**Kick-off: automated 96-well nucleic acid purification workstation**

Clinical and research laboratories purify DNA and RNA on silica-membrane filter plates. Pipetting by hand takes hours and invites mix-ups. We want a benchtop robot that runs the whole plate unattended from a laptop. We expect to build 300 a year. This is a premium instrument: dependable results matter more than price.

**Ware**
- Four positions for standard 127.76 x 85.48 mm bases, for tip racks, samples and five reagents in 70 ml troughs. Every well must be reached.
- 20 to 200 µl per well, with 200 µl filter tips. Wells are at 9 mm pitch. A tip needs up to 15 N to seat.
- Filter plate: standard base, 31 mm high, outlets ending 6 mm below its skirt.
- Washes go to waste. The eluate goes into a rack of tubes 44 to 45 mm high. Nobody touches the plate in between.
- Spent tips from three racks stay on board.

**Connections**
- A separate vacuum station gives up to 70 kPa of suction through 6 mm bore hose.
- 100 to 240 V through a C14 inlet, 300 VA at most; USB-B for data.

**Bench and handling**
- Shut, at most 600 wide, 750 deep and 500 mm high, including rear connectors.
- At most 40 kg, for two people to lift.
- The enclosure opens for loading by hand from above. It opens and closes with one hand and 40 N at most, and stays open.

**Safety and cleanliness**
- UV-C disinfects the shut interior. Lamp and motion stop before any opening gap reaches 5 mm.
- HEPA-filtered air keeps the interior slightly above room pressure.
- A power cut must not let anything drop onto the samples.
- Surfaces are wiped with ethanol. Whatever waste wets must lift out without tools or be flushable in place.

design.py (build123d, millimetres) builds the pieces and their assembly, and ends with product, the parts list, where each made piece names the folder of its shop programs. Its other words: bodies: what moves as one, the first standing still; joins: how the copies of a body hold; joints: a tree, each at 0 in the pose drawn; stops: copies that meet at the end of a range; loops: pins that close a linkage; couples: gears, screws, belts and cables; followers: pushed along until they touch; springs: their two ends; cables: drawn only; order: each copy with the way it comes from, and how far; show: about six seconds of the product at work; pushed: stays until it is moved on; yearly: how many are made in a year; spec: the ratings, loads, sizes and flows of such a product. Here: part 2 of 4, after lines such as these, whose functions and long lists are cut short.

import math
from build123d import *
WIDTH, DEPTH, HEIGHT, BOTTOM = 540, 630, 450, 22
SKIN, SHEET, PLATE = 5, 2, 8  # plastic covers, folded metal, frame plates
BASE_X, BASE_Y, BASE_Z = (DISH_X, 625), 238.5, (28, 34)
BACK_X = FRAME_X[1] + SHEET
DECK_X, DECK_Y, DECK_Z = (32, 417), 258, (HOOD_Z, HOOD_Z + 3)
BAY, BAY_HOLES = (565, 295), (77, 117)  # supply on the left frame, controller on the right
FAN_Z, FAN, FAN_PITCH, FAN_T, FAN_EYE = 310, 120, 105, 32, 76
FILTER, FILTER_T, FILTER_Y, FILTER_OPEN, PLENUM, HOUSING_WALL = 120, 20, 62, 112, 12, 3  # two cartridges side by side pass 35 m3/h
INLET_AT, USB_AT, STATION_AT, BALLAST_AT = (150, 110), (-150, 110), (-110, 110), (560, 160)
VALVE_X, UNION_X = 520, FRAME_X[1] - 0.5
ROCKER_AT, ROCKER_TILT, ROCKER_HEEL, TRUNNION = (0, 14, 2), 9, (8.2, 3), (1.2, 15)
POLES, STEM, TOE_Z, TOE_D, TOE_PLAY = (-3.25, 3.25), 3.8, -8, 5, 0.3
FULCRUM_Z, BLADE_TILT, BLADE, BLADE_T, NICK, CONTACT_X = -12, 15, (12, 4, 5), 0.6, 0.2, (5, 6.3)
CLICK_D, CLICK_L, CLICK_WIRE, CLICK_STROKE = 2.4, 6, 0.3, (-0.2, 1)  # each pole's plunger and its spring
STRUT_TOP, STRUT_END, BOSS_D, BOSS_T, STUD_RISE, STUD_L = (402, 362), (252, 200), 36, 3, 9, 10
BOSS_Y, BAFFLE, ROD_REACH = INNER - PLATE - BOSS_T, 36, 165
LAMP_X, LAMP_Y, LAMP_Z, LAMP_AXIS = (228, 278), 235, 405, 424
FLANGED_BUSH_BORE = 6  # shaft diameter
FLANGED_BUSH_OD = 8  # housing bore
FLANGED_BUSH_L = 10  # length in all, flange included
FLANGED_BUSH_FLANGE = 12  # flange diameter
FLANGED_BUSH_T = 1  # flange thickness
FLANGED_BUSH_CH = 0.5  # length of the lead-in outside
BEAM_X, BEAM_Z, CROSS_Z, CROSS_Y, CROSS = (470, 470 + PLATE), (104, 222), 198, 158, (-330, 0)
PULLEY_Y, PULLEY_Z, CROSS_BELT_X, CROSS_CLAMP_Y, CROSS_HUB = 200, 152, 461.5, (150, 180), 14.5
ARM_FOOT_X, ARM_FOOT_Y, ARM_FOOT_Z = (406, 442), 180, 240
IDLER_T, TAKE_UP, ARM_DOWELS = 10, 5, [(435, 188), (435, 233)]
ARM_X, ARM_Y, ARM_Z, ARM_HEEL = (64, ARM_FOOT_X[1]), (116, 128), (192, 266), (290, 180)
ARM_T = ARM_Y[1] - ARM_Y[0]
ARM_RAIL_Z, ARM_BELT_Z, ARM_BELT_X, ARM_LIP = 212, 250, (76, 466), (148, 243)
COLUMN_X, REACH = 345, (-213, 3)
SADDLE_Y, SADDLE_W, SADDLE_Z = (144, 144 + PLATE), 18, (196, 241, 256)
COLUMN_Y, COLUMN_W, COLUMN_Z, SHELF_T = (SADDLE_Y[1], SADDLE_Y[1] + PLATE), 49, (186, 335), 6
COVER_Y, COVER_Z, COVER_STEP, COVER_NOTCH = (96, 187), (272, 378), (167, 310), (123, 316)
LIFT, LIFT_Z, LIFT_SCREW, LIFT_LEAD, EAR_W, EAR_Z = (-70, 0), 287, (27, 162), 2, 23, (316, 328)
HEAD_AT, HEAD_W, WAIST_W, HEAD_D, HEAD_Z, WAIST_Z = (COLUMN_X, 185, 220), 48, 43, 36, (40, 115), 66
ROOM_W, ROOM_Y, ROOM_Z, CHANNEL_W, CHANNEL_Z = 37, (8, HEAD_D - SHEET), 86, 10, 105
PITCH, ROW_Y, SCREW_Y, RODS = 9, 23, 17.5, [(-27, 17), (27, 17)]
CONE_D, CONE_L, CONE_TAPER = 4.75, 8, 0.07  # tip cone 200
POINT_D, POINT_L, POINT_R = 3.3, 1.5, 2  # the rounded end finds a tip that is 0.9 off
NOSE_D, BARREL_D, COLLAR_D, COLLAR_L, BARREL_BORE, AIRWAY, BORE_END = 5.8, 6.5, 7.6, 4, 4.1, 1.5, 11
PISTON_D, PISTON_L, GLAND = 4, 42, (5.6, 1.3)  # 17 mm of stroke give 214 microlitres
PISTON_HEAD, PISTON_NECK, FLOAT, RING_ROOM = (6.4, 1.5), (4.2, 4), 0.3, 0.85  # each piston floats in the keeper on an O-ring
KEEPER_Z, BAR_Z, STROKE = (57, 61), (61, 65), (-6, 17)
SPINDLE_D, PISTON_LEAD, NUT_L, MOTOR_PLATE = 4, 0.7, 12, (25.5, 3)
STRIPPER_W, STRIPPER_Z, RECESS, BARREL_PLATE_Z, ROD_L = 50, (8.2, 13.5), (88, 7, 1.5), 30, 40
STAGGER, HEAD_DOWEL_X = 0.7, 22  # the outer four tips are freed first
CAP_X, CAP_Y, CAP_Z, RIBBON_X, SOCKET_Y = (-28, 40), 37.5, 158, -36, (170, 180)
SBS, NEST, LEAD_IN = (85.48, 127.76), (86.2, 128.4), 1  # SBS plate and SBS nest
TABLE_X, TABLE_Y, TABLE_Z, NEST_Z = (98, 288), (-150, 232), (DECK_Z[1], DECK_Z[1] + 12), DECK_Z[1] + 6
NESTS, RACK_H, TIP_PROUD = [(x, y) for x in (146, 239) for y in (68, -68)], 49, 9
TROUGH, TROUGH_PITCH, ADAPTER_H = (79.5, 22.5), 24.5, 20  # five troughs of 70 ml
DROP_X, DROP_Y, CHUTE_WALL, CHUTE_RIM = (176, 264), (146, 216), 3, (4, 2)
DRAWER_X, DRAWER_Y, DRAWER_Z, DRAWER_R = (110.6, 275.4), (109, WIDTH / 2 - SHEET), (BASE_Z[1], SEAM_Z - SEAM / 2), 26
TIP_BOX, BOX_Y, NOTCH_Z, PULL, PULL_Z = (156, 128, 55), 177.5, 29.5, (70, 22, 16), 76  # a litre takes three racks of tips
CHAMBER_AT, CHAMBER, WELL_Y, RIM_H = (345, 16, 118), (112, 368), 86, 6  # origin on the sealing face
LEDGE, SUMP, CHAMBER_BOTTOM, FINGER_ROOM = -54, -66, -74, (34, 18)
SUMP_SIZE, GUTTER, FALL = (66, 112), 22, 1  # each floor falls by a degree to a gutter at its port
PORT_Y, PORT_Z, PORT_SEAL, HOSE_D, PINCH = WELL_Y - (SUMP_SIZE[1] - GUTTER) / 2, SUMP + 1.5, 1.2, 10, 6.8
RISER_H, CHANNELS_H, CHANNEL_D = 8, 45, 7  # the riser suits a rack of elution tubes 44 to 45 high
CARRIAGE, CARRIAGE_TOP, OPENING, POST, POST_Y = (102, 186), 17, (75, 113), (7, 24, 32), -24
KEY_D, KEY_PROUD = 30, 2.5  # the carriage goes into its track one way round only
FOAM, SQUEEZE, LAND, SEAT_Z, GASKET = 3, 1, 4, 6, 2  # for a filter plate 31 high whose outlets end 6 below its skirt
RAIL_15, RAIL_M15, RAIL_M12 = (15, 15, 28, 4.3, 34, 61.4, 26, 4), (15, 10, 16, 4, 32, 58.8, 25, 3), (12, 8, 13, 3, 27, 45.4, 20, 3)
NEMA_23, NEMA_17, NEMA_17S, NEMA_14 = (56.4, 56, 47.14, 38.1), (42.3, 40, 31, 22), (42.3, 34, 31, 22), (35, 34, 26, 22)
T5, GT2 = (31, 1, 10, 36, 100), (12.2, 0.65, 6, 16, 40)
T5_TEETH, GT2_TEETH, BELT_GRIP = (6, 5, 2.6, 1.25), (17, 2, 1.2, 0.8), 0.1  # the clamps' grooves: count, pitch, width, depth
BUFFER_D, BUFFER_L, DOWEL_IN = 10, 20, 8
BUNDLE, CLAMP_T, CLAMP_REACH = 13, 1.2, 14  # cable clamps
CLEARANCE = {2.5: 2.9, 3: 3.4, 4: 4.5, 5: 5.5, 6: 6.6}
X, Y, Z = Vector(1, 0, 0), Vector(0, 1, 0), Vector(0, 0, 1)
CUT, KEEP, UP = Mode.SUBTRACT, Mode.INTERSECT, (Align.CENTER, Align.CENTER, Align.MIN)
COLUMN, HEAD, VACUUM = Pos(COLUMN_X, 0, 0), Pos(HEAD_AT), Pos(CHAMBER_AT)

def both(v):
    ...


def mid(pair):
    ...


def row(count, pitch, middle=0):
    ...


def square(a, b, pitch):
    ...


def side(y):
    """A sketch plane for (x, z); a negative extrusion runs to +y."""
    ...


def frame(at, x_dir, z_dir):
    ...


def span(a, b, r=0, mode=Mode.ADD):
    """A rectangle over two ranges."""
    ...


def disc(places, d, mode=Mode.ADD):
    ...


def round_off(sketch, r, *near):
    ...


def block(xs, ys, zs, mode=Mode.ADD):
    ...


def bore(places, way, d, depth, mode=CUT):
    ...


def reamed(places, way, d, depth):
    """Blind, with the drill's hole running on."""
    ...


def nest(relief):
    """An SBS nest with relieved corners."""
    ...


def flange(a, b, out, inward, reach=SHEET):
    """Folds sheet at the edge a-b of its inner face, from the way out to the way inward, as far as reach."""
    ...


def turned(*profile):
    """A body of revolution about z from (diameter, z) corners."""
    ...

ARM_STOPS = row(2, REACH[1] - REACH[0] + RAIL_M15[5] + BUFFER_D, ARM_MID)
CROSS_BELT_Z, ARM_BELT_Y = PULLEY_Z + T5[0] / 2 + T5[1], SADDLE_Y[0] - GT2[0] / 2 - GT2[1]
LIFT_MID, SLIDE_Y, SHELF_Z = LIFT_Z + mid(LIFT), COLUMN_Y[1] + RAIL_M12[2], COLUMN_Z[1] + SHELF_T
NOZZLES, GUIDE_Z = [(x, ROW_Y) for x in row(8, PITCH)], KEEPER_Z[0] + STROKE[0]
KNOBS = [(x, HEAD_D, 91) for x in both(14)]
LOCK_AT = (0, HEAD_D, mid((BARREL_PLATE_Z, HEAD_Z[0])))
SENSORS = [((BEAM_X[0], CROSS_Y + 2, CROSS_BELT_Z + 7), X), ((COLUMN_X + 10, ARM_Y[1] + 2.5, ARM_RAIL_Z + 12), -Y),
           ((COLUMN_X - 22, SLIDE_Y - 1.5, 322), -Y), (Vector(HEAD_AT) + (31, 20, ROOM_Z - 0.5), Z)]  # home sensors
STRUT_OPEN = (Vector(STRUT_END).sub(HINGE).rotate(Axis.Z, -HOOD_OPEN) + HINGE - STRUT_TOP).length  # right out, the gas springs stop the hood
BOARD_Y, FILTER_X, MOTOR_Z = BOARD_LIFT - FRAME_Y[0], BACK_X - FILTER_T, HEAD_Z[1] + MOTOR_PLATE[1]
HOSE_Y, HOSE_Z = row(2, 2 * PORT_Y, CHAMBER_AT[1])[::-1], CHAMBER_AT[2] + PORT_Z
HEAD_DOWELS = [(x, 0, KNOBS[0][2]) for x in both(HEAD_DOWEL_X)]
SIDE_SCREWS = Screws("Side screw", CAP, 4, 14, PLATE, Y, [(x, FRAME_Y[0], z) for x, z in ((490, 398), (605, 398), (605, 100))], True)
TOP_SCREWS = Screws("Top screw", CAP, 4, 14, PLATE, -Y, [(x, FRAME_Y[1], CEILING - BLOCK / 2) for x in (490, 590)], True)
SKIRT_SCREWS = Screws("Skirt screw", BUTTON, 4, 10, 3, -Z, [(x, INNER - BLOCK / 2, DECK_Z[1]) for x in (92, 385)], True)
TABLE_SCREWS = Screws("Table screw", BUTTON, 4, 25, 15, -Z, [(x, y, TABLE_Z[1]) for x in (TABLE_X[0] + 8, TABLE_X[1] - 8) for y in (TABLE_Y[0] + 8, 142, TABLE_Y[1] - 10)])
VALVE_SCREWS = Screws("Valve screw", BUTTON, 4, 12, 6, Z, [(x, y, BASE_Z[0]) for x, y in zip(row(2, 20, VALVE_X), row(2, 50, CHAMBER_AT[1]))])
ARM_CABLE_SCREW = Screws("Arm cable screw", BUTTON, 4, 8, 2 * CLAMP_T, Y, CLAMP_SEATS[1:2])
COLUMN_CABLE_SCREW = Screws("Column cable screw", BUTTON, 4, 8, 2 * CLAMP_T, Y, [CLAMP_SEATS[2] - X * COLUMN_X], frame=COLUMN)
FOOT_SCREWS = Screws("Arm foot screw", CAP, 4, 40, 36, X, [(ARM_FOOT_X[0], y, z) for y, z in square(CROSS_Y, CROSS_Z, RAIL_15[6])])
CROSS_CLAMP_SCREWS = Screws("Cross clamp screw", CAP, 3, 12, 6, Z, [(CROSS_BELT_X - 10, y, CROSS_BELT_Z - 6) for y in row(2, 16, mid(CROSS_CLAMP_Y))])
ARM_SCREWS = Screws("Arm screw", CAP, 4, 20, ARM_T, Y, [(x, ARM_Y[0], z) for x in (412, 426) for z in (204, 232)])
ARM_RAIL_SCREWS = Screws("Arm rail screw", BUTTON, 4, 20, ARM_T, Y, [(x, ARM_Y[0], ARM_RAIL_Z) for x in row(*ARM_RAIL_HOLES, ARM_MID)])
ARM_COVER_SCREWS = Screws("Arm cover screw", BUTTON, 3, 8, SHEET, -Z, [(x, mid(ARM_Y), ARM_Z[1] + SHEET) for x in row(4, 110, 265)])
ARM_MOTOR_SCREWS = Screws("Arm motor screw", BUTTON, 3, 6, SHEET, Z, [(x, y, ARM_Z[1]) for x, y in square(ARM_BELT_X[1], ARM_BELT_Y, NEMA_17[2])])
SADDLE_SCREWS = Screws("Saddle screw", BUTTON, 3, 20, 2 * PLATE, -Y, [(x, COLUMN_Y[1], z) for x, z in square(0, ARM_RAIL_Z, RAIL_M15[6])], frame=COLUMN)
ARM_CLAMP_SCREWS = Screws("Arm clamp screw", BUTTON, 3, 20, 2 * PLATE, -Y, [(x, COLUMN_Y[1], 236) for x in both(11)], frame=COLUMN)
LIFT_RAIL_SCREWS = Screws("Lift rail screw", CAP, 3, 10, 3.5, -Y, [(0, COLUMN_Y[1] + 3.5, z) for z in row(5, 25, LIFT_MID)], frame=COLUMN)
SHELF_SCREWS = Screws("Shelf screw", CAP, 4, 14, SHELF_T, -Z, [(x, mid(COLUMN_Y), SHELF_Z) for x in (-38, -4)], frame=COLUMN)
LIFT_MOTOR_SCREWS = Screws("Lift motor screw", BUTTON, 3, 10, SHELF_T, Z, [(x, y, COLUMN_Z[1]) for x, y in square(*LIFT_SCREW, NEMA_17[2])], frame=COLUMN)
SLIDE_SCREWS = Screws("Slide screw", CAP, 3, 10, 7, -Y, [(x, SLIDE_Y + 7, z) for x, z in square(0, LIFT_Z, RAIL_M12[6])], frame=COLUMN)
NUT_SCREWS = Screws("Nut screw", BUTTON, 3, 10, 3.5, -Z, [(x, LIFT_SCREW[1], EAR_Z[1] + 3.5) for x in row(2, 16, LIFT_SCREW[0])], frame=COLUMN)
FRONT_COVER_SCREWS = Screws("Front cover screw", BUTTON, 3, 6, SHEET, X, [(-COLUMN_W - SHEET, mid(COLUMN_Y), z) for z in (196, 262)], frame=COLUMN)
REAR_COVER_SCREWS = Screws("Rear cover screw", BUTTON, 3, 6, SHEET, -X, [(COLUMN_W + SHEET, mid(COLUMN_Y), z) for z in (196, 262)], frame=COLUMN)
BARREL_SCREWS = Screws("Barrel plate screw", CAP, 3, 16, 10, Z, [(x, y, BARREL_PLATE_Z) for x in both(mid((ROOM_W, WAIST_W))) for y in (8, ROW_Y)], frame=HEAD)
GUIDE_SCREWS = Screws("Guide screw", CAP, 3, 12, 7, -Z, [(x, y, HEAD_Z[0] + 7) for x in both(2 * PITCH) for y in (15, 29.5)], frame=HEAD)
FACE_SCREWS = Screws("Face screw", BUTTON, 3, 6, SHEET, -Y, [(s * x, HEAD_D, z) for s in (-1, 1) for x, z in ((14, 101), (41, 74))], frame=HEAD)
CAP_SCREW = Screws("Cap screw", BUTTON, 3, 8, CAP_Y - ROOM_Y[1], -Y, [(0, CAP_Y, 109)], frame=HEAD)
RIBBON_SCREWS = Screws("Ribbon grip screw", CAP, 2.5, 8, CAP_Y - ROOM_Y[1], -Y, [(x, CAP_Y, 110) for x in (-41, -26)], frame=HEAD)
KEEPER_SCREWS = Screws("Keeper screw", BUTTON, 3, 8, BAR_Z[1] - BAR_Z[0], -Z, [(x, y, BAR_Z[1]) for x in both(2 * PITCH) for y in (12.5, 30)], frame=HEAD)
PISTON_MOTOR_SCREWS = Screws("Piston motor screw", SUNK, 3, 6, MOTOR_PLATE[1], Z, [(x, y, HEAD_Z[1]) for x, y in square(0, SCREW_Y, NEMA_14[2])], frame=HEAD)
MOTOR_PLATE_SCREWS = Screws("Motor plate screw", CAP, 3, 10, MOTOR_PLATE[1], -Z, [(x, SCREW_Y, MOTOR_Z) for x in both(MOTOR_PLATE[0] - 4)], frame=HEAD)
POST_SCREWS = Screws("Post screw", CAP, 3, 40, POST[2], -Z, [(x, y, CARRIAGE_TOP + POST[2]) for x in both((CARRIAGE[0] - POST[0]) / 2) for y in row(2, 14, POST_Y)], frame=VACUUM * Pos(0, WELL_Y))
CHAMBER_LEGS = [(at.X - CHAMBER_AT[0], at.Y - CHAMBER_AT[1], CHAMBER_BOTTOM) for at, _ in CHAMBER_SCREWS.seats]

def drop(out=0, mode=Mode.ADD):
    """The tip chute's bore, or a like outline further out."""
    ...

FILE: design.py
def make_arm_foot():
    tongue = CROSS_BELT_Z + 11
    with BuildPart() as foot:
        block(ARM_FOOT_X, (ARM_Y[1], ARM_FOOT_Y), (CROSS_BELT_Z, ARM_FOOT_Z))
        block((ARM_FOOT_X[1], BEAM_X[0] - 1), CROSS_CLAMP_Y, (CROSS_BELT_Z, tongue))
        reamed([(x, ARM_Y[1], z) for x, z in ARM_DOWELS], Y, 5.02, DOWEL_IN + 1)
        FOOT_SCREWS.clear()
        ARM_SCREWS.tap()
        CROSS_CLAMP_SCREWS.tap(tongue - CROSS_BELT_Z)
    return foot.part


CROSS_GROOVES = (CROSS_BELT_X - 6.3, BEAM_X[0]), row(*T5_TEETH[:2], mid(CROSS_CLAMP_Y)), CROSS_BELT_Z - T5[1] + BELT_GRIP
ARM_GROOVES = row(*GT2_TEETH[:2]), SADDLE_Y[0] - GT2[1] + BELT_GRIP, (ARM_BELT_Z - 3.6, SADDLE_Z[2] + 1)


def make_cross_clamp():
    """Seats on the arm's foot, with six teeth of the T5 belt in its grooves."""
    (xs, ys, bed), (width, depth) = CROSS_GROOVES, T5_TEETH[2:]
    with BuildPart() as clamp:
        block((CROSS_BELT_X - 16, BEAM_X[0] - 1), CROSS_CLAMP_Y, (CROSS_BELT_Z - 6, CROSS_BELT_Z))
        block((xs[0] - 0.4, xs[1]), CROSS_CLAMP_Y, (bed, CROSS_BELT_Z), CUT)
        for y in ys:
            block(xs, row(2, width, y), (bed - depth, bed), CUT)
        CROSS_CLAMP_SCREWS.clear()
    return clamp.part


def make_arm_plate():
    with BuildPart() as arm:
        with BuildSketch(side(ARM_Y[0])) as outline:
            span(ARM_X, ARM_Z)
            span((ARM_HEEL[0], ARM_X[1]), (ARM_HEEL[1], ARM_Z[0]))
            round_off(outline, 5, (ARM_X[0], ARM_Z[0]), ARM_HEEL, (ARM_HEEL[0], ARM_Z[0]))
            disc([(x, ARM_RAIL_Z) for x in ARM_STOPS], 4, CUT)
            disc(ARM_DOWELS, 5.02, CUT)
        extrude(amount=-ARM_T)
        bore([SENSORS[1][0]], -Y, 5, 2 * ARM_T)
        ARM_SCREWS.clear()
        ARM_RAIL_SCREWS.clear()
        ARM_COVER_SCREWS.tap()
        ARM_CABLE_SCREW.tap(ARM_T)
    return arm.part


def make_arm_cover():
    edge, z = ARM_LIP[0] - SHEET, ARM_Z[1]
    with BuildPart() as cover:
        with BuildSketch(Plane.XY.offset(z)):
            span((ARM_X[0], ARM_BELT_X[1]), (ARM_Y[0] - 1, edge))
            with Locations((ARM_BELT_X[1], ARM_BELT_Y)):
                RectangleRounded(46, 46, 3)
                Circle(NEMA_17[3] / 2 + 0.15, mode=CUT)
            with Locations((ARM_BELT_X[0], ARM_BELT_Y)):
                SlotCenterToCenter(4, 4.2, mode=CUT)  # the idler is drawn forward to tighten the belt
        extrude(amount=SHEET)
        flange((ARM_X[0], edge, z), (ARM_X[1] - 6, edge, z), Y, -Z, z - ARM_LIP[1])
        flange((ARM_X[0], ARM_Y[0] - 1, z), (ARM_X[0], edge, z), -X, -Z, z - ARM_Z[0] - 5)
        with BuildSketch(Plane.YZ.offset(ARM_X[0] - SHEET)):
            with Locations(*[(y, mid(ARM_Z)) for y in row(4, 5.5, mid((ARM_Y[0] - 1, edge)))]):
                SlotOverall(54, 2.5, rotation=90)
        extrude(amount=-SHEET, mode=CUT)
        ARM_COVER_SCREWS.clear()
        ARM_MOTOR_SCREWS.clear()
    return cover.part


def make_saddle():
    with BuildPart() as saddle:
        block(both(SADDLE_W), SADDLE_Y, SADDLE_Z[:2])
        block(both(SADDLE_W), (SADDLE_Y[0], ARM_LIP[0] - 1), SADDLE_Z[1:])
        SADDLE_SCREWS.clear()
        ARM_CLAMP_SCREWS.clear()
    return saddle.part


def make_arm_clamp():
    """Seats on the saddle, with seventeen teeth of the 2 mm belt in its grooves."""
    (xs, bed, zs), (width, depth) = ARM_GROOVES, GT2_TEETH[2:]
    with BuildPart() as clamp:
        block(both(SADDLE_W), (SADDLE_Y[0] - 6, SADDLE_Y[0]), (231, SADDLE_Z[2]))
        block(both(SADDLE_W), (bed, SADDLE_Y[0]), (zs[0] - 0.4, zs[1]), CUT)
        for x in xs:
            block(row(2, width, x), (bed - depth, bed), zs, CUT)
        ARM_CLAMP_SCREWS.tap(6)
    return clamp.part


def make_column_plate():
    low = EAR_Z[0] + LIFT[0]
    with BuildPart() as column:
        with BuildSketch(side(COLUMN_Y[0])):
            span(both(COLUMN_W), COLUMN_Z)
            span(row(2, EAR_W + 2, LIFT_SCREW[0]), (low, HEIGHT), 1, CUT)  # its floor stops the lift
            span(row(2, 10, LIFT_SCREW[0]), (low - 8, HEIGHT), 2, CUT)
        extrude(amount=-PLATE)
        bore([Vector(SENSORS[2][0]) - X * COLUMN_X], -Y, 5, 3 * PLATE)
        SADDLE_SCREWS.clear()
        ARM_CLAMP_SCREWS.clear()
        LIFT_RAIL_SCREWS.tap(PLATE)
        COLUMN_CABLE_SCREW.tap(PLATE)
        for screws in (SHELF_SCREWS, FRONT_COVER_SCREWS, REAR_COVER_SCREWS):
            screws.tap()
    return column.part


def make_motor_shelf():
    with BuildPart() as shelf:
        with BuildSketch(Plane.XY.offset(COLUMN_Z[1])):
            span(both(COLUMN_W - 0.5), row(2, 44, LIFT_SCREW[1]), 3)
            disc([LIFT_SCREW], NEMA_17[3] + 0.3, CUT)
        extrude(amount=SHELF_T)
        SHELF_SCREWS.clear()
        LIFT_MOTOR_SCREWS.clear()
    return shelf.part


def make_lift_slide():
    ear = row(2, EAR_W, LIFT_SCREW[0])
    with BuildPart() as slide:
        with BuildSketch(side(SLIDE_Y)) as outline:
            span((-30, ear[1]), (LIFT_Z - 20, EAR_Z[1]))
            span((-30, 0), (EAR_Z[1], COLUMN_Z[1]))  # meets the shelf at the top of the lift
            round_off(outline, 5.5, (0, EAR_Z[1]))
        extrude(amount=SLIDE_Y - HEAD_AT[1])
        block(ear, (LIFT_SCREW[1] - 11, SLIDE_Y), EAR_Z)
        block(row(2, 4, -RAIL_M12[4] / 2 - 2), (SLIDE_Y - 3, SLIDE_Y), row(2, 30, LIFT_Z))  # lies against the runner's datum side
        bore([(*LIFT_SCREW, EAR_Z[0])], Z, 10.4, EAR_Z[1] - EAR_Z[0])
        for places, d in ((KNOBS, 4), (HEAD_DOWELS, 4.02)):
            bore([(x, SLIDE_Y, z + HEAD_AT[2]) for x, _, z in places], Y, d, HEAD_AT[1] - SLIDE_Y)
        SLIDE_SCREWS.clear(5)
        NUT_SCREWS.tap(EAR_Z[1] - EAR_Z[0])
    return slide.part


def make_column_cover():
    x, y, z = COLUMN_W - SHEET, COVER_Y[0] + SHEET, COVER_Z[1] - 2 * SHEET
    with BuildPart() as cover:
        block(both(x), (COVER_Y[0], y), (COVER_Z[0], z))
        flange((-x, y, z), (x, y, z), Z, Y, COVER_STEP[0] - y)
        for s, low in ((-1, COVER_NOTCH[1]), (1, COVER_Z[0])):
            flange((s * x, y, low), (s * x, y, z), X * s, Y)
            with BuildSketch(Plane.YZ.offset(s * COLUMN_W)):
                span((y + SHEET, COVER_STEP[0]), (COVER_Z[0], z))
                span((ARM_LIP[0] + SHEET + 1, COVER_Y[1]), (COLUMN_Z[0], COVER_STEP[1]), 2)
                if s < 0:  # the cables leave here
                    span((0, COVER_NOTCH[0]), (0, low), 2, CUT)
            extrude(amount=s * SHEET)
        FRONT_COVER_SCREWS.clear()
        REAR_COVER_SCREWS.clear()
    return cover.part


# Pipetting head

def make_head_body():
    with BuildPart() as body:
        with BuildSketch(Plane.XZ) as outline:
            span(both(WAIST_W), HEAD_Z)
            span(both(HEAD_W), (WAIST_Z, HEAD_Z[1]))
            round_off(outline, 4.5, *[(x, WAIST_Z) for x in both(WAIST_W)])
        extrude(amount=-HEAD_D)
        block(both(HEAD_W - 3), (ROOM_Y[1], HEAD_D), HEAD_Z, CUT)
        with BuildSketch(side(ROOM_Y[0])):
            span(both(ROOM_W), (0, ROOM_Z), 4.5)
            span(both(CHANNEL_W), (0, CHANNEL_Z), 4.5)
        extrude(amount=-HEAD_D, mode=CUT)
        bore([(0, SCREW_Y, CHANNEL_Z)], Z, 7, 10)
        bore([Vector(SENSORS[3][0]) - HEAD_AT], Z, 5, 30)
        bore(KNOBS, -Y, 4.5, HEAD_D)
        reamed(HEAD_DOWELS, Y, 4.05, 7)
        for screws in (BARREL_SCREWS, FACE_SCREWS, CAP_SCREW, RIBBON_SCREWS, MOTOR_PLATE_SCREWS):
            screws.tap()
    return body.part


def make_face_plate():
    with BuildPart() as plate:
        with BuildSketch(side(HEAD_D)) as outline:
            half = [(HEAD_W - 3.3, CHANNEL_Z), (HEAD_W - 3.3, WAIST_Z + 2), (14, WAIST_Z - 12)]
            Polygon(*[(-x, z) for x, z in half], *half[::-1], align=None)
            fillet(outline.vertices(), 2)
        extrude(amount=SHEET)
        bore(KNOBS, -Y, 4.5, SHEET)
        FACE_SCREWS.clear()
    return plate.part


def make_motor_plate():
    with BuildPart() as plate:
        with BuildSketch(Plane.XY.offset(HEAD_Z[1])):
            span(both(MOTOR_PLATE[0]), row(2, NEMA_14[0], SCREW_Y), 2)
            disc([(0, SCREW_Y)], NEMA_14[3] + 0.2, CUT)
        extrude(amount=MOTOR_PLATE[1])
        PISTON_MOTOR_SCREWS.clear()
        MOTOR_PLATE_SCREWS.clear()
    return plate.part


def make_motor_cap():
    ribbon = (HEAD_D - 10, HEAD_D - 6)
    with BuildPart() as cap:
        block(CAP_X, (0, CAP_Y), (HEAD_Z[1], CAP_Z))
        chamfer(cap.edges().filter_by_position(Axis.Z, HEAD_Z[1] + 1, CAP_Z).filter_by_position(Axis.Y, 1, CAP_Y), 1.5)
        block((CAP_X[0] + 2, CAP_X[1] - 2), (0, CAP_Y - 2), (HEAD_Z[1], CAP_Z - 2), CUT)
        block((3.3 - HEAD_W, CAP_X[1] - 1.5), (ROOM_Y[1], CAP_Y), (CHANNEL_Z + 0.5, HEAD_Z[1]))
        block((3.3 - HEAD_W, CAP_X[0] + 1.5), (HEAD_D - 14, CAP_Y), (HEAD_Z[1], HEAD_Z[1] + 14))  # grips the ribbon cable
        block(row(2, 13, RIBBON_X), ribbon, (HEAD_Z[1], HEAD_Z[1] + 14), CUT)
        block((RIBBON_X, CAP_X[0] + 3), ribbon, (HEAD_Z[1], HEAD_Z[1] + 8), CUT)
        CAP_SCREW.clear()
        RIBBON_SCREWS.clear()
    return cap.part

def make_barrel_plate():
    thick = HEAD_Z[0] - BARREL_PLATE_Z
    with BuildPart() as plate:
        with BuildSketch(Plane.XY.offset(BARREL_PLATE_Z)):
            span(both(HEAD_W), (0, HEAD_D), 2)
            disc(NOZZLES, BARREL_D + 0.05, CUT)
            disc(RODS, 4.05, CUT)
        extrude(amount=thick)
        bore([(*p, HEAD_Z[0]) for p in NOZZLES], -Z, COLLAR_D + 0.2, COLLAR_L)
        BARREL_SCREWS.clear()
        GUIDE_SCREWS.tap(thick)
        bore([LOCK_AT], -Y, 3, 6)
        bore([LOCK_AT], -Y, 2.5, 7)
    return plate.part


def make_seal_block():
    """Holds the barrels down and the O-rings in their glands."""
    with BuildPart() as guide:
        with BuildSketch(Plane.XY.offset(HEAD_Z[0])):
            span(both(ROOM_W - 0.5), (ROOM_Y[0] + 0.3, ROOM_Y[1]), 2)
            disc(NOZZLES, PISTON_D + 0.5, CUT)
            disc(RODS, 7.5, CUT)
        extrude(amount=GUIDE_Z - HEAD_Z[0])
        GUIDE_SCREWS.clear(4)
    return guide.part


SHOULDER_Z = STRIPPER_Z[1] - RECESS[2]
BARREL = [*[(CONE_D + CONE_TAPER * z, z) for z in (POINT_L, CONE_L)], (NOSE_D, STRIPPER_Z[0]), (NOSE_D, SHOULDER_Z), (BARREL_D, SHOULDER_Z),
          (BARREL_D, HEAD_Z[0] - COLLAR_L), (COLLAR_D, HEAD_Z[0] - COLLAR_L), (COLLAR_D, HEAD_Z[0])]
PISTON = [(PISTON_D - 0.8, -PISTON_L), (PISTON_D, 1 - PISTON_L), (PISTON_D, -PISTON_NECK[1]), (PISTON_NECK[0], -PISTON_NECK[1]),
          (PISTON_NECK[0], -PISTON_HEAD[1]), (PISTON_HEAD[0], -PISTON_HEAD[1]), (PISTON_HEAD[0], 0)]


def make_barrel():
    """Its reamed bore centres the piston in the O-ring."""
    gland, core = HEAD_Z[0] - GLAND[1], BARREL_BORE - 0.2
    corners = [*BARREL, (GLAND[0], HEAD_Z[0]), (GLAND[0], gland), (BARREL_BORE, gland), (BARREL_BORE, BORE_END + 0.5), (core, BORE_END + 0.5), (core, BORE_END),
               (AIRWAY, BORE_END - 0.7), (AIRWAY, 0), (POINT_D, 0)]
    with BuildPart() as barrel:
        with BuildSketch(Plane.XZ):
            with BuildLine():
                wall = Polyline(*[(d / 2, z) for d, z in corners])
                RadiusArc(wall @ 1, wall @ 0, -POINT_R)
            make_face()
        revolve(axis=Axis.Z)
    return barrel.part


def make_piston():
    return turned((0, -PISTON_L), *PISTON, (0, 0))


def make_piston_keeper():
    """Holds the pistons' heads up against the bar, and lets each follow its own barrel sideways."""
    thick = KEEPER_Z[1] - KEEPER_Z[0]
    with BuildPart() as keeper:
        with BuildSketch(Plane.XY.offset(KEEPER_Z[0])):
            span(both(ROOM_W - 1), (ROOM_Y[0] + 0.3, ROOM_Y[1] - 0.3), 2)
            disc(NOZZLES, PISTON_NECK[0] + 2 * FLOAT, CUT)
            disc([(0, SCREW_Y)], CLEARANCE[SPINDLE_D], CUT)
        extrude(amount=thick)
        bore([(*p, KEEPER_Z[1]) for p in NOZZLES], -Z, PISTON_HEAD[0] + 2 * FLOAT, PISTON_HEAD[1] + RING_ROOM)
        KEEPER_SCREWS.tap(thick)
    return keeper.part


def make_piston_bar():
    """Pushes the pistons; its tower is the lead screw's nut and slides in the body's channel."""
    top = CHANNEL_Z - STROKE[1]
    with BuildPart() as bar:
        with BuildSketch(side(ROOM_Y[0] + 0.1)) as outline:
            span(both(ROOM_W - 1), BAR_Z)
            span(both(CHANNEL_W - 0.1), (BAR_Z[0], top))
            round_off(outline, 5, *[(x, top) for x in both(CHANNEL_W)])
            round_off(outline, 4, *[(x, BAR_Z[1]) for x in both(CHANNEL_W)])
        extrude(amount=ROOM_Y[0] - ROOM_Y[1] + 0.2)
        bore([(0, SCREW_Y, top)], -Z, SPINDLE_D, NUT_L)
        bore([(0, SCREW_Y, BAR_Z[0])], Z, CLEARANCE[SPINDLE_D], top - NUT_L - BAR_Z[0])
        KEEPER_SCREWS.clear()
    return bar.part


def make_stripper():
    with BuildPart() as stripper:
        with BuildSketch(Plane.XY.offset(STRIPPER_Z[0])) as outline:
            span(both(STRIPPER_W), row(2, 12, ROW_Y), 3)
            span(both(RODS[1][0] + 5), (RODS[1][1] - 7, ROW_Y), 3)
            round_off(outline, 3.5, *[(x, ROW_Y - 6) for x in both(RODS[1][0] + 5)])
            disc(NOZZLES, NOSE_D + 0.3, CUT)  # under the 6.8 of a tip's collar
            disc(RODS, 3, CUT)
            disc([(at.X, at.Y) for at, _ in BARREL_SCREWS.seats[1::2]], 6, CUT)
        extrude(amount=STRIPPER_Z[1] - STRIPPER_Z[0])
        block(both(2 * PITCH), (0, HEAD_D), (0, STRIPPER_Z[0] + STAGGER), CUT)
        with BuildSketch(Plane.XY.offset(SHOULDER_Z)):
            span(both(RECESS[0] / 2), row(2, RECESS[1], ROW_Y), 3)
        extrude(amount=RECESS[2], mode=CUT)
    return stripper.part


SPRING_D, SPRING_WIRE, SPRING_L = 6.5, 0.5, STRIPPER_Z[1] + ROD_L - HEAD_Z[0]


def make_stripper_spring():
    return turned((SPRING_D - 2 * SPRING_WIRE, 0), (SPRING_D, 0), (SPRING_D, SPRING_L), (SPRING_D - 2 * SPRING_WIRE, SPRING_L))


# Worktable and vacuum chamber

def mouth(z):
    """The 45 degree lead-in of a nest whose walls end at z."""
    with BuildPart() as funnel:
        with BuildSketch(Plane.XY.offset(z)):
            RectangleRounded(NEST[0] + 2 * LEAD_IN, NEST[1] + 2 * LEAD_IN, LEAD_IN + 2)
        extrude(amount=-LEAD_IN, taper=45)
    return funnel.part


def make_worktable():
    with BuildPart() as table:
        with BuildSketch(Plane.XY.offset(TABLE_Z[0])):
            span(TABLE_X, TABLE_Y, 3)
            drop(CHUTE_WALL + 0.3, CUT)
            with Locations(*NESTS):
                RectangleRounded(64, 106, 8, mode=CUT)
        extrude(amount=TABLE_Z[1] - TABLE_Z[0])
        with BuildSketch(Plane.XY.offset(NEST_Z)):
            with Locations(*NESTS):
                nest(6.5)
                Rectangle(NEST[0] + 16, 84)  # the long sides are open
        extrude(amount=TABLE_Z[1] - NEST_Z, mode=CUT)
        with Locations(*NESTS):
            add(mouth(TABLE_Z[1]), mode=CUT)
        TABLE_SCREWS.clear()
    return table.part


def make_trough_adapter():
    """Drops into an SBS nest, and keeps the reagent troughs in line with the cones."""
    with BuildPart() as adapter:
        with BuildSketch():
            RectangleRounded(*SBS, 3.2)
            with GridLocations(1, TROUGH_PITCH, 1, 5):
                RectangleRounded(*TROUGH, 5.5, mode=CUT)
        extrude(amount=ADAPTER_H)
    return adapter.part


def make_tip_chute():
    """Lines the way down through worktable and deck; it lifts out to be soaked."""
    with BuildPart() as chute:
        for out, low in ((CHUTE_WALL, DECK_Z[0]), (CHUTE_WALL + CHUTE_RIM[0], TABLE_Z[1])):
            with BuildSketch(Plane.XY.offset(low)):
                drop(out)
                drop(mode=CUT)
            extrude(amount=TABLE_Z[1] + CHUTE_RIM[1] - low)
    return chute.part


def drawer_side(inset, mode=Mode.ADD):
    """The drawer seen along x; its front is rolled to follow the case."""
    span((0, DRAWER_Y[1] - inset), (DRAWER_Z[0] + inset, HEIGHT), DRAWER_R - inset, mode)


def make_tip_drawer():
    """Holds the tip box under the chute, and shuts the left panel against the lamp's light."""
    xs, ys, z = (DRAWER_X[0] + 2 * SHEET, DRAWER_X[1] - 2 * SHEET), (DRAWER_Y[0] + 2 * SHEET, DRAWER_Y[1] - DRAWER_R), DRAWER_Z[0] + SHEET
    with BuildPart() as drawer:
        with BuildSketch(Plane.YZ.offset(DRAWER_X[0])):
            drawer_side(0)
            drawer_side(SHEET, CUT)
            span((ys[1] - SHEET, WIDTH), DRAWER_Z, mode=KEEP)
        extrude(amount=DRAWER_X[1] - DRAWER_X[0])
        block(xs, ys, (DRAWER_Z[0], z))
        flange((xs[0], ys[0], z), (xs[1], ys[0], z), -Y, Z, DRAWER_Z[1] - z)
        for x, s in zip(xs, (-1, 1)):
            flange((x, ys[0], z), (x, ys[1] - 2 * SHEET, z), X * s, Z, 2 * SHEET)
            with BuildSketch(Plane.YZ.offset(x + s * SHEET)):
                drawer_side(SHEET + 0.5)
                span((ys[0], WIDTH), (z + 2 * SHEET, DRAWER_Z[1]), mode=KEEP)
            extrude(amount=s * SHEET)
        block(row(2, PULL[0] + 0.4, mid(xs)), (ys[1], WIDTH), row(2, PULL[1] + 0.4, PULL_Z), CUT)
    return drawer.part


PORTS, PORT_STEPS = [(CHAMBER[0] / 2, y, PORT_Z) for y in both(PORT_Y)], [(10, 8.5), (9, 10.5), (4.2, 25)]  # M10 x 1; the passage's underside lies just below the gutter's floor
SLOPE_Y, KEY_X = (PORT_Y + GUTTER / 2, WELL_Y + SUMP_SIZE[1] / 2), CARRIAGE[0] / 2 + KEY_PROUD - KEY_D / 2
SLOPE_Z = SUMP + (SLOPE_Y[1] - SLOPE_Y[0]) * math.tan(math.radians(FALL))


def make_chamber(drilled=True):
    wells = [(0, y) for y in both(WELL_Y)]
    with BuildPart() as chamber:
        with BuildSketch(Plane.XY.offset(CHAMBER_BOTTOM)):
            RectangleRounded(*CHAMBER, 4)
        extrude(amount=RIM_H - CHAMBER_BOTTOM)
        with BuildSketch():  # the carriage's track, whose ends stop it over either compartment
            RectangleRounded(CARRIAGE[0] + 0.6, CARRIAGE[1] + 2 * WELL_Y, 6.5)
            with Locations((KEY_X, 0)):
                SlotCenterToCenter(2 * WELL_Y, KEY_D + 0.6, rotation=90)
        extrude(amount=RIM_H, mode=CUT)
        with BuildSketch():
            with Locations(*wells):
                nest(13)
                RectangleRounded(FINGER_ROOM[0], NEST[1] + 2 * FINGER_ROOM[1], 7)
        extrude(amount=LEDGE, mode=CUT)
        with BuildSketch():
            with Locations(*wells):
                RectangleRounded(*SUMP_SIZE, GUTTER / 2)
        extrude(amount=SUMP, mode=CUT)
        with BuildSketch(Plane.YZ):
            Polygon((SLOPE_Y[0], SUMP), (SLOPE_Y[1], SUMP), (SLOPE_Y[1], SLOPE_Z), align=None)
            mirror(about=Plane.YZ)
        extrude(amount=SUMP_SIZE[0] / 2, both=True)
        with Locations(*wells):
            add(mouth(0), mode=CUT)
        if drilled:
            for d, depth in PORT_STEPS:
                bore(PORTS, -X, d, depth)
        bore(CHAMBER_LEGS, Z, 4, 10)
        bore(CHAMBER_LEGS, Z, 3.3, 11.5)
    return chamber.part


def make_transfer_carriage():
    """Suction draws it down on its foam by a third, until the lands at its ends bear on the chamber."""
    with BuildPart() as carriage:
        with BuildSketch(Plane.XY.offset(SQUEEZE)) as outline:
            RectangleRounded(*CARRIAGE, 7)
            disc([(KEY_X, 0)], KEY_D)
            round_off(outline, 4, *[(CARRIAGE[0] / 2, y) for y in both(KEY_D / 4)])
            RectangleRounded(*OPENING, 5.5, mode=CUT)
        extrude(amount=CARRIAGE_TOP - SQUEEZE)
        block(both(CARRIAGE[0]), both(CARRIAGE[1] / 2 - LAND), (0, FOAM), CUT)
        with BuildSketch(Plane.XY.offset(SEAT_Z)):
            nest(6.5)
        extrude(amount=CARRIAGE_TOP, mode=CUT)
        add(mouth(CARRIAGE_TOP), mode=CUT)
        POST_SCREWS.tap()
    return carriage.part


def make_post():
    """The head pushes the carriage across by these."""
    with BuildPart() as post:
        Box(*POST, align=UP)
        bore([(0, at.Y - POST_Y, 0) for at, _ in POST_SCREWS.seats[:2]], Z, CLEARANCE[3], POST[2])
    return post.part


def gasket(outer, r, thick):
    with BuildPart() as seal:
        with BuildSketch():
            RectangleRounded(*outer, r)
            RectangleRounded(*OPENING, 5.5, mode=CUT)
        extrude(amount=thick)
    return seal.part


def make_plate_gasket():
    return gasket(SBS, 3, GASKET)


def make_chamber_gasket():
    return gasket((CARRIAGE[0] - 1, CARRIAGE[1] - 2 * LAND - 1), 4, FOAM)


def make_riser():
    with BuildPart() as riser:
        with BuildSketch():
            RectangleRounded(*SBS, 3.2)
            with GridLocations(1, 60, 1, 2):  # it is lifted by the bar between them
                RectangleRounded(73, 52, 5.5, mode=CUT)
        extrude(amount=RISER_H)
        block(both(SBS[0]), both(15), (RISER_H - 3, RISER_H), CUT)  # lets the suction past a rack's skirt
    return riser.part


def make_channeling_block():
    with BuildPart() as channels:
        with BuildSketch():
            RectangleRounded(*SBS, 3.2)
            with GridLocations(PITCH, PITCH, 8, 12):  # wells 96
                Circle(CHANNEL_D / 2, mode=CUT)
            disc([(0, y) for y in both(SBS[1] / 2 + 26)], 60, CUT)  # for finger and thumb
        extrude(amount=CHANNELS_H)
    return channels.part


# Bought parts

def make_tip_rack(columns):
    """An SBS rack with 200 microlitre tips in some of its twelve columns."""
    tips = [(x, y, RACK_H) for k, y in enumerate(row(12, PITCH)) for x in row(8, PITCH) if k in columns]
    with BuildPart() as rack:
        with BuildSketch():
            RectangleRounded(*SBS, 3.2)
        extrude(amount=7.6)
        with BuildSketch():
            RectangleRounded(SBS[0] - 3, SBS[1] - 3, 3)
        extrude(amount=RACK_H)
        block(both(SBS[0] / 2 - 3), both(SBS[1] / 2 - 3), (0, RACK_H - 3), CUT)
        if empty := [(x, y, RACK_H) for k, y in enumerate(row(12, PITCH)) for x in row(8, PITCH) if k not in columns]:
            bore(empty, -Z, 5.8, 3)
        with Locations(*tips):
            add(turned((0, -46), (1, -46), (5.6, 0), (6.8, 0), (6.8, TIP_PROUD), (5.25, TIP_PROUD), (4.6, 0), (0, 0)))
    return rack.part


def make_rail(size, length, holes, pitch, d, sunk=0):
    """Along x, its underside on z = 0; tapped from below if the screws' heads are not sunk."""
    width, height = size[:2]
    with BuildPart() as rail:
        Box(length, width, height, align=UP)
        for y in both(width / 2):
            block(both(length), (y - 1, y + 1), (0.55 * height, 0.75 * height), CUT)
        places = row(holes, pitch)
        bore([(x, 0, 0) for x in places], Z, d, height)
        if sunk:
            bore([(x, 0, height) for x in places], -Z, 2 * d - 1.2, sunk)
    return rail.part


def make_runner(size):
    width, height, top, gap, across, length, pitch, d = size
    with BuildPart() as runner:
        block(both(length / 2 - 7), both(across / 2), (gap, top))
        block(both(length / 2), both(across / 2 - 0.5), (gap, top - 0.5))
        block(both(length), both(width / 2 + 0.1), (0, height + 0.1), CUT)
        for y in both(width / 2):
            block(both(length / 2), (y - 0.9, y + 0.9), (0.55 * height + 0.1, 0.75 * height - 0.1))
        bore([(x, y, top) for x, y in square(0, 0, pitch)], -Z, d, d + 1.5)
    return runner.part


def make_stepper(size, shaft):
    across, length, pitch, boss = size
    corners = square(0, 0, pitch)
    with BuildPart() as motor:
        with BuildSketch() as outline:
            Rectangle(across, across)
            chamfer(outline.vertices(), 0.07 * across)
        extrude(amount=-length)
        Cylinder(boss / 2, 1.6, align=UP)
        bore([(0, 0, 1.6)], -Z, shaft + 0.2, 8.6)
        if size == NEMA_23:
            bore([(*p, 0) for p in corners], -Z, 5.1, length)
            with Locations(*[(1.1 * x, 1.1 * y, -length) for x, y in corners]):
                Box(15, 15, length - 5, align=UP, mode=CUT)
        else:
            bore([(*p, 0) for p in corners], -Z, 3, 4.5)
    return motor.part


def make_shaft(d, length, flat=False):
    with BuildPart() as shaft:
        bore([(0, 0, length)], -Z, d, length + 6.9, Mode.ADD)
        if flat:
            block((d / 2 - 0.5, d), both(d), (3, length), CUT)
    return shaft.part


def make_pulley(size, shaft, hub, screw=0):
    """The belt's middle lies on z = 0, the hub below."""
    d, _, belt, rim, _ = size
    face, lip = 0.58 * belt + 0.1, 0.125 * belt + 0.25
    with BuildPart() as pulley:
        add(turned((shaft, face + lip), (rim, face + lip), (rim, face), (d, face), (d, -face), (rim, -face), (rim, -face - lip), (shaft, -face - lip)))
        if hub:
            add(turned((shaft, 0), (shaft, -hub), (min(rim, 23) - 0.2, -hub), (min(rim, 23) - 0.2, -face - lip), (shaft + 1, -face - lip)))
        if screw:
            bore([(0, 0, 3 - hub)], X, screw, rim)
    return pulley.part


def make_belt(size, centres):
    """An endless belt's back, round two pulleys on the x axis."""
    d, thick, width = size[:3]
    with BuildPart() as belt:
        with BuildSketch():
            SlotCenterToCenter(centres, d + 2 * thick)
            SlotCenterToCenter(centres, d, mode=CUT)
        extrude(amount=width / 2, both=True)
    return belt.part


def stepped(*steps):
    """A round part about z from (diameter, from, to) steps."""
    return turned((0, steps[0][1]), *[(d, z) for d, *ends in steps for z in ends], (0, steps[-1][2]))


def ring(inner, outer, low, high):
    return turned((inner, low), (outer, low), (outer, high), (inner, high))


def hexagon(across, low, high, hole=0):
    with BuildPart() as nut:
        with BuildSketch(Plane.XY.offset(low)):
            RegularPolygon(across / 2, 6, major_radius=False)
            if hole:
                Circle(hole / 2, mode=CUT)
        extrude(amount=high - low)
    return nut.part


def make_shoulder_screw(d, length, thread, thread_l, head, high):
    return stepped((thread, -thread_l, 0), (d - 0.02, 0, length), (head, length, length + high)) - hexagon(d / 2, length + high / 3, length + high)


def make_pillar(length, stud):
    return hexagon(7, 0, length) + stepped((4, -stud, 0)) - stepped((4, max(3, length - 12), length))


def make_lift_nut():
    with BuildPart() as nut:
        add(ring(8, 10.2, -10, 5))
        add(ring(8, 22, 0, 3.5))
        with PolarLocations(8, 4):
            Hole(1.75)
    return nut.part


def socket(way):
    """A gas spring's ball socket, open toward -z, with its shank along x."""
    with BuildPart() as cup:
        add(turned((0, -2.4), (13, -2.4), (13, 4), (10, 5.6), (0, 5.6)))
        bore([(5 * way, 0, 0)], X * way, 8, 11, Mode.ADD)
        Sphere(4.1, mode=CUT)
    return cup.part


def make_strut_tube():
    with BuildPart() as tube:
        add(socket(1))
        bore([(16, 0, 0)], X, 15, 140, Mode.ADD)
        bore([(20, 0, 0)], X, 6.2, 140)
        bore([(20, 0, 0)], X, 13, STRUT_OPEN - ROD_REACH - 20)
    return tube.part


def make_strut_rod():
    with BuildPart() as rod:
        add(socket(-1))
        bore([(-16, 0, 0)], -X, 6, ROD_REACH - 16, Mode.ADD)
        bore([(-ROD_REACH, 0, 0)], -X, 12.8, 8, Mode.ADD)
    return rod.part


def make_ball_stud():
    return Sphere(4) + stepped((6, -STUD_RISE - STUD_L, -STUD_RISE), (4.3, -STUD_RISE, 0)) + hexagon(8, -STUD_RISE, 3 - STUD_RISE)


def make_flanged_bush_bush():
    with BuildPart() as bush:
        with Locations((0, 0, FLANGED_BUSH_T - FLANGED_BUSH_L)):
            Cylinder(FLANGED_BUSH_OD / 2, FLANGED_BUSH_L, align=(Align.CENTER, Align.CENTER, Align.MIN))
        chamfer(bush.edges().filter_by(GeomType.CIRCLE).sort_by(Axis.Z)[0], FLANGED_BUSH_CH, FLANGED_BUSH_CH * math.tan(math.radians(30)), reference=bush.faces().filter_by(GeomType.CYLINDER)[0])
        Cylinder(FLANGED_BUSH_FLANGE / 2, FLANGED_BUSH_T, align=(Align.CENTER, Align.CENTER, Align.MIN))
        Cylinder(FLANGED_BUSH_BORE / 2, 3 * FLANGED_BUSH_L, mode=Mode.SUBTRACT)
        rims = bush.edges().filter_by(GeomType.CIRCLE)
        chamfer(rims.group_by(Axis.Z)[-1].sort_by(SortBy.RADIUS)[0], 0.3 * FLANGED_BUSH_T)
        fillet(rims.group_by(Axis.Z)[-1].sort_by(SortBy.RADIUS)[-1], 0.2 * FLANGED_BUSH_T)
    return bush.part


def make_lamp_holder():
    """A G13 holder: the tube's pins go up the slot into its rotor, which is drawn locked by a quarter turn."""
    with BuildPart() as holder:
        block(both(17), both(15), (0, 14))
        add(ring(17, 17.6, 7, 14), mode=CUT)
        block(both(7.6), both(1.25), (6.5, 14), CUT)
        block(both(1.5), (-15, -8.6), (7, 14), CUT)
        bore([(x, 0, 0) for x in both(12)], Z, 3, 8)
    return holder.part


def make_lamp():
    end = LAMP_Y - SHEET - 14
    return stepped((26, -end, end)) + [Pos(x, 0) * stepped((2.4, -end - 7, end + 7)) for x in both(6.35)]


def make_grommet():
    return turned((3.6, -1.5), (9.2, -1.5), (9.2, 0), (8, 0), (8, SHEET), (9.2, SHEET), (9.2, SHEET + 1.5), (3.6, SHEET + 1.5))


def make_cable_clamp():
    eye = [(0, BUNDLE / 2 + CLAMP_T)]
    with BuildPart() as clamp:
        with BuildSketch(Plane.XZ):
            disc(eye, BUNDLE + 2 * CLAMP_T)
            span((-2, CLAMP_REACH + 5), (0, 2 * CLAMP_T))
            disc(eye, BUNDLE, CUT)
        extrude(amount=5, both=True)
        bore([(CLAMP_REACH, 0, 0)], Z, 4.4, 2 * CLAMP_T)
    return clamp.part


def make_flange_nut():
    return hexagon(7, 0, 4.6, 4) + ring(4, 10, 0, 0.8)


def make_dome_nut():
    return hexagon(7, 0, 3.2) + stepped((6.6, 3.2, 4.7)) + Pos(Z=4.7) * Sphere(3.3) - stepped((4, 0, 4.8))


def make_earth_tag():
    return ring(4.3, 8, 0, 0.8) + Pos(-9, 0, 0.4) * Box(12, 4, 0.8)


def make_barb():
    return stepped((10, -8, 0), (6, 0, 12), (7, 12, 25)) + hexagon(14, 0, 5) - stepped((4, -8, 25))


def make_bulkhead():
    return stepped((7, -29, -16), (6, -16, -9), (10, -9, 0), (6, 0, 12), (7, 12, 25)) + hexagon(14, 0, 5) - stepped((4, -29, 25))


def make_hose_clip():
    return ring(HOSE_D - 0.2, HOSE_D + 1, -3, 3) + Pos(HOSE_D / 2 + 1.5) * Box(3, 4, 6)


def make_pull():
    """A closed cup, which lets no light out."""
    with BuildPart() as pull:
        Box(PULL[0] + 6, PULL[1] + 6, SHEET, align=UP)
        block(both(PULL[0] / 2), both(PULL[1] / 2), (-PULL[2], 0))
        block(both(PULL[0] / 2 + 0.8), both(4), (-5, -SHEET - 0.1))  # snaps
        block(both(PULL[0] / 2 - 1.5), both(PULL[1] / 2 - 1.5), (1.5 - PULL[2], -1), CUT)
        block(both(PULL[0] / 2 - 1.5), (1.5 - PULL[1] / 2, PULL[1] / 2 - 5.5), (-1, SHEET), CUT)
    return pull.part


def make_tip_box():
    return Box(*TIP_BOX, align=UP) - Pos(Z=0.8) * Box(TIP_BOX[0] - 1.6, TIP_BOX[1] - 1.6, TIP_BOX[2], align=UP)


VALVE_HOLES = [(at.X - VALVE_X, at.Y - CHAMBER_AT[1], BASE_Z[1]) for at, _ in VALVE_SCREWS.seats]


def make_valve():
    with BuildPart() as valve:
        block(both(15), both(PORT_Y + 12), (BASE_Z[1], HOSE_Z + 10))
        block(both(15), both(PORT_Y + HOSE_D / 2), (HOSE_Z - 8, HOSE_Z + 10), CUT)
        block(both(4.1), both(PORT_Y), (HOSE_Z - 14, HOSE_Z), CUT)
        bore(VALVE_HOLES, Z, 4, 8)
    return valve.part


def make_pinch_bar():
    with BuildPart() as bar:
        block(both(2), both(PORT_Y - HOSE_D / 2), (HOSE_Z - 7.9, HOSE_Z + 8))
        block(both(4), both(PORT_Y - PINCH), (HOSE_Z - 13.9, HOSE_Z - 7.9))
    return bar.part


def make_supply():
    with BuildPart() as supply:
        block((-79.5, 62.5), both(48.5), (0, 30))
        block((62.5, 79.5), both(48.5), (0, 1.5))
        block((62.5, 77.5), (-45.5, 22), (0, 19))
        bore([(x, y, 0) for x in both(BAY_HOLES[1] / 2) for y in both(BAY_HOLES[0] / 2)], Z, 3, 2.5)
    return supply.part


def make_inlet():
    """Each pole's chamber has a knife edge between the fixed contact, at -x, and a rest; the rocker's heels stop on the ledge above."""
    ledge = ROCKER_AT[2] - Vector(ROCKER_HEEL).rotate(Axis.Z, ROCKER_TILT).Y
    contact = [Vector(x, BLADE[2] - BLADE_T).rotate(Axis.Z, -BLADE_TILT) for x in CONTACT_X]
    with BuildPart() as inlet:
        block(both(15.5), both(25.75), (0, 3))
        block(both(13.55), both(23.4), (-24, 0))
        block(both(14.3), both(4), (-5, -SHEET - 0.1))  # snaps
        block(both(12.3), (-21.8, -5.2), (-13.5, 3), CUT)
        block(both(9.6), (7.5, 20.5), (ledge, 3), CUT)
        with Locations((-7, -15.5, -14), (7, -15.5, -14), (0, -11.5, -14)):
            Box(2, 4, 15.5, align=UP)
        with Locations(ROCKER_AT):
            Cylinder(TRUNNION[0] / 2 + 0.03, TRUNNION[1] + 0.4, rotation=(90, 0, 0), mode=CUT)
        with BuildSketch(*[Plane(Vector(0, y, FULCRUM_Z) + ROCKER_AT, X, -Y) for y in POLES]):
            Polygon((0, 0), (0.7, -2), (contact[0].X, -2), *contact, (contact[1].X, -FULCRUM_Z), (0, -FULCRUM_Z), align=None)
            mirror(about=Plane.YZ)
        extrude(amount=BLADE[1] / 2 + 0.2, both=True, mode=CUT)
    return inlet.part


def make_rocker():
    """Each stem guides a plunger on its spring, and its round toe tips a contact blade."""
    x, z = ROCKER_HEEL
    with BuildPart() as rocker:
        with BuildSketch(Plane.XZ):
            Polygon((-8.8, 3.2), (0, 1.8), (8.8, 3.2), (x, -z), (-x, -z), align=None)
        extrude(amount=6.3, both=True)
        Cylinder(TRUNNION[0] / 2, TRUNNION[1], rotation=(90, 0, 0))
        with BuildSketch(*[side(y) for y in POLES]):
            span(both(STEM / 2), (TOE_Z, 0))
            disc([(0, TOE_Z)], TOE_D)
        extrude(amount=STEM / 2, both=True)
        bore([(0, y, 0) for y in POLES], -Z, CLICK_D + 0.1, -FULCRUM_Z)
    return rocker.part


def make_rocker_plunger():
    """Its greased nose slides across the blade's knife edge, and past it throws the rocker to the other stop."""
    with BuildPart() as plunger:
        Sphere(CLICK_D / 2, arc_size2=0, align=None)
        Cylinder(CLICK_D / 2, CLICK_L - CLICK_D / 2, align=UP)
    return plunger.part


def make_contact_blade():
    """A cradle with two wings; the nick in its floor rides on the knife edge."""
    wall, tip, top = (TOE_D + TOE_PLAY) / 2, BLADE[0] / 2, BLADE[2]
    with BuildPart() as blade:
        with BuildSketch(Plane.XZ):
            Polygon((0, 0), (NICK, -NICK), (wall + BLADE_T, -NICK), (wall + BLADE_T, top - BLADE_T), (tip, top - BLADE_T), (tip, top), (wall, top),
                    (wall, BLADE_T - NICK), (0, BLADE_T - NICK), align=None)
            mirror(about=Plane.YZ)
        extrude(amount=BLADE[1] / 2, both=True)
    return blade.part


def make_fan():
    """Radial: it draws from the filter housing at +z, and blows along +x over the controller."""
    with BuildPart() as fan:
        with BuildSketch():
            RectangleRounded(FAN, FAN, 5)
            disc(square(0, 0, FAN_PITCH), 4.3, CUT)
        extrude(amount=FAN_T)
        add(ring(42, FAN - 8, 2, FAN_T - 2), mode=CUT)
        bore([(0, 0, FAN_T)], -Z, FAN_EYE, 12)
        block((25, FAN), (-5, 45), (2, FAN_T - 2), CUT)
        with PolarLocations(42, 12):
            Box(10, 1.2, FAN_T - 4, align=UP)
    return fan.part


def make_filter():
    with BuildPart() as cartridge:
        with BuildSketch():
            RectangleRounded(FILTER, FILTER, 5.5)
        extrude(amount=FILTER_T)
        for zs in ((0, 2), (FILTER_T - 2, FILTER_T)):
            block(both(FILTER_OPEN / 2), both(FILTER_OPEN / 2), zs, CUT)
    return cartridge.part


def make_ballast():
    with BuildPart() as ballast:
        block(both(50), both(16), (0, 2))
        block(both(39), both(16), (0, 24))
        bore([(x, 0, 0) for x in both(45)], Z, 4.5, 2)
    return ballast.part


def make_usb_socket():
    return stepped((22, -18, 0), (27, 0, 2.5)) - Pos(Z=2.5) * Box(8.5, 8, 18)


def make_station_socket():
    """The vacuum station's lead plugs in here: pump relay, vent valve and pressure sensor."""
    with BuildPart() as plug:
        add(stepped((14, -12, -2.5), (19, -2.5, 0), (16, 0, 11.5)))
        bore([(0, 0, 2)], Z, 13, 10)
        with PolarLocations(4, 6):
            Cylinder(0.75, 9, align=UP)
    return plug.part


def make_led():
    return turned((0, -4), (2, -4), (2, 0), (5.8, 0), (5.8, 1), (5, 1), (5, 6.1), (4, 7.7), (2, 8.5), (0, 8.6))


def strut_place(at, s):
    """A ball's middle on side s, with x along the strut and the stud pointing outward."""
    return Plane((at[0], s * (BOSS_Y - STUD_RISE), at[1]), x_dir=(STRUT_END[0] - STRUT_TOP[0], 0, STRUT_END[1] - STRUT_TOP[1]), z_dir=-Y * s).location


SIDES = (1, -1)
BLOCKS = SIDE_SCREWS.places(PLATE) + SKIRT_SCREWS.places(3) + TOP_SCREWS.places(PLATE)
CROSS_DRIVE = frame((BEAM_X[1], PULLEY_Y, PULLEY_Z), -Z, -X)
CROSS_PULLEY = frame((CROSS_BELT_X, PULLEY_Y, PULLEY_Z), -Z, -X)
ARM_DRIVE = frame((ARM_BELT_X[1], ARM_BELT_Y, ARM_Z[1] + SHEET), X, -Z)
ARM_PULLEY = frame((ARM_BELT_X[1], ARM_BELT_Y, ARM_BELT_Z), X, -Z)
LIFT_DRIVE = COLUMN * frame((*LIFT_SCREW, SHELF_Z), X, -Z)
PISTON_DRIVE = HEAD * frame((0, SCREW_Y, MOTOR_Z), X, -Z)
TRANSFER = VACUUM * Pos(0, WELL_Y)
INLET = frame((BACK_X, *INLET_AT), Y, X)
ROCKER = INLET * Pos(ROCKER_AT) * Rot(Y=-ROCKER_TILT)
STEMS, BLADES = [ROCKER * Pos(Y=y) for y in POLES], [INLET * Pos(ROCKER_AT) * Pos(0, y, FULCRUM_Z) * Rot(Y=BLADE_TILT) for y in POLES]
PORT_X, VALVE_AT = CHAMBER_AT[0] + CHAMBER[0] / 2, (VALVE_X, CHAMBER_AT[1], 0)
HOSE_X, ARM_IDLER = (PORT_X + 8, UNION_X - 11), Pos(ARM_BELT_X[0], ARM_BELT_Y, ARM_Z[1])
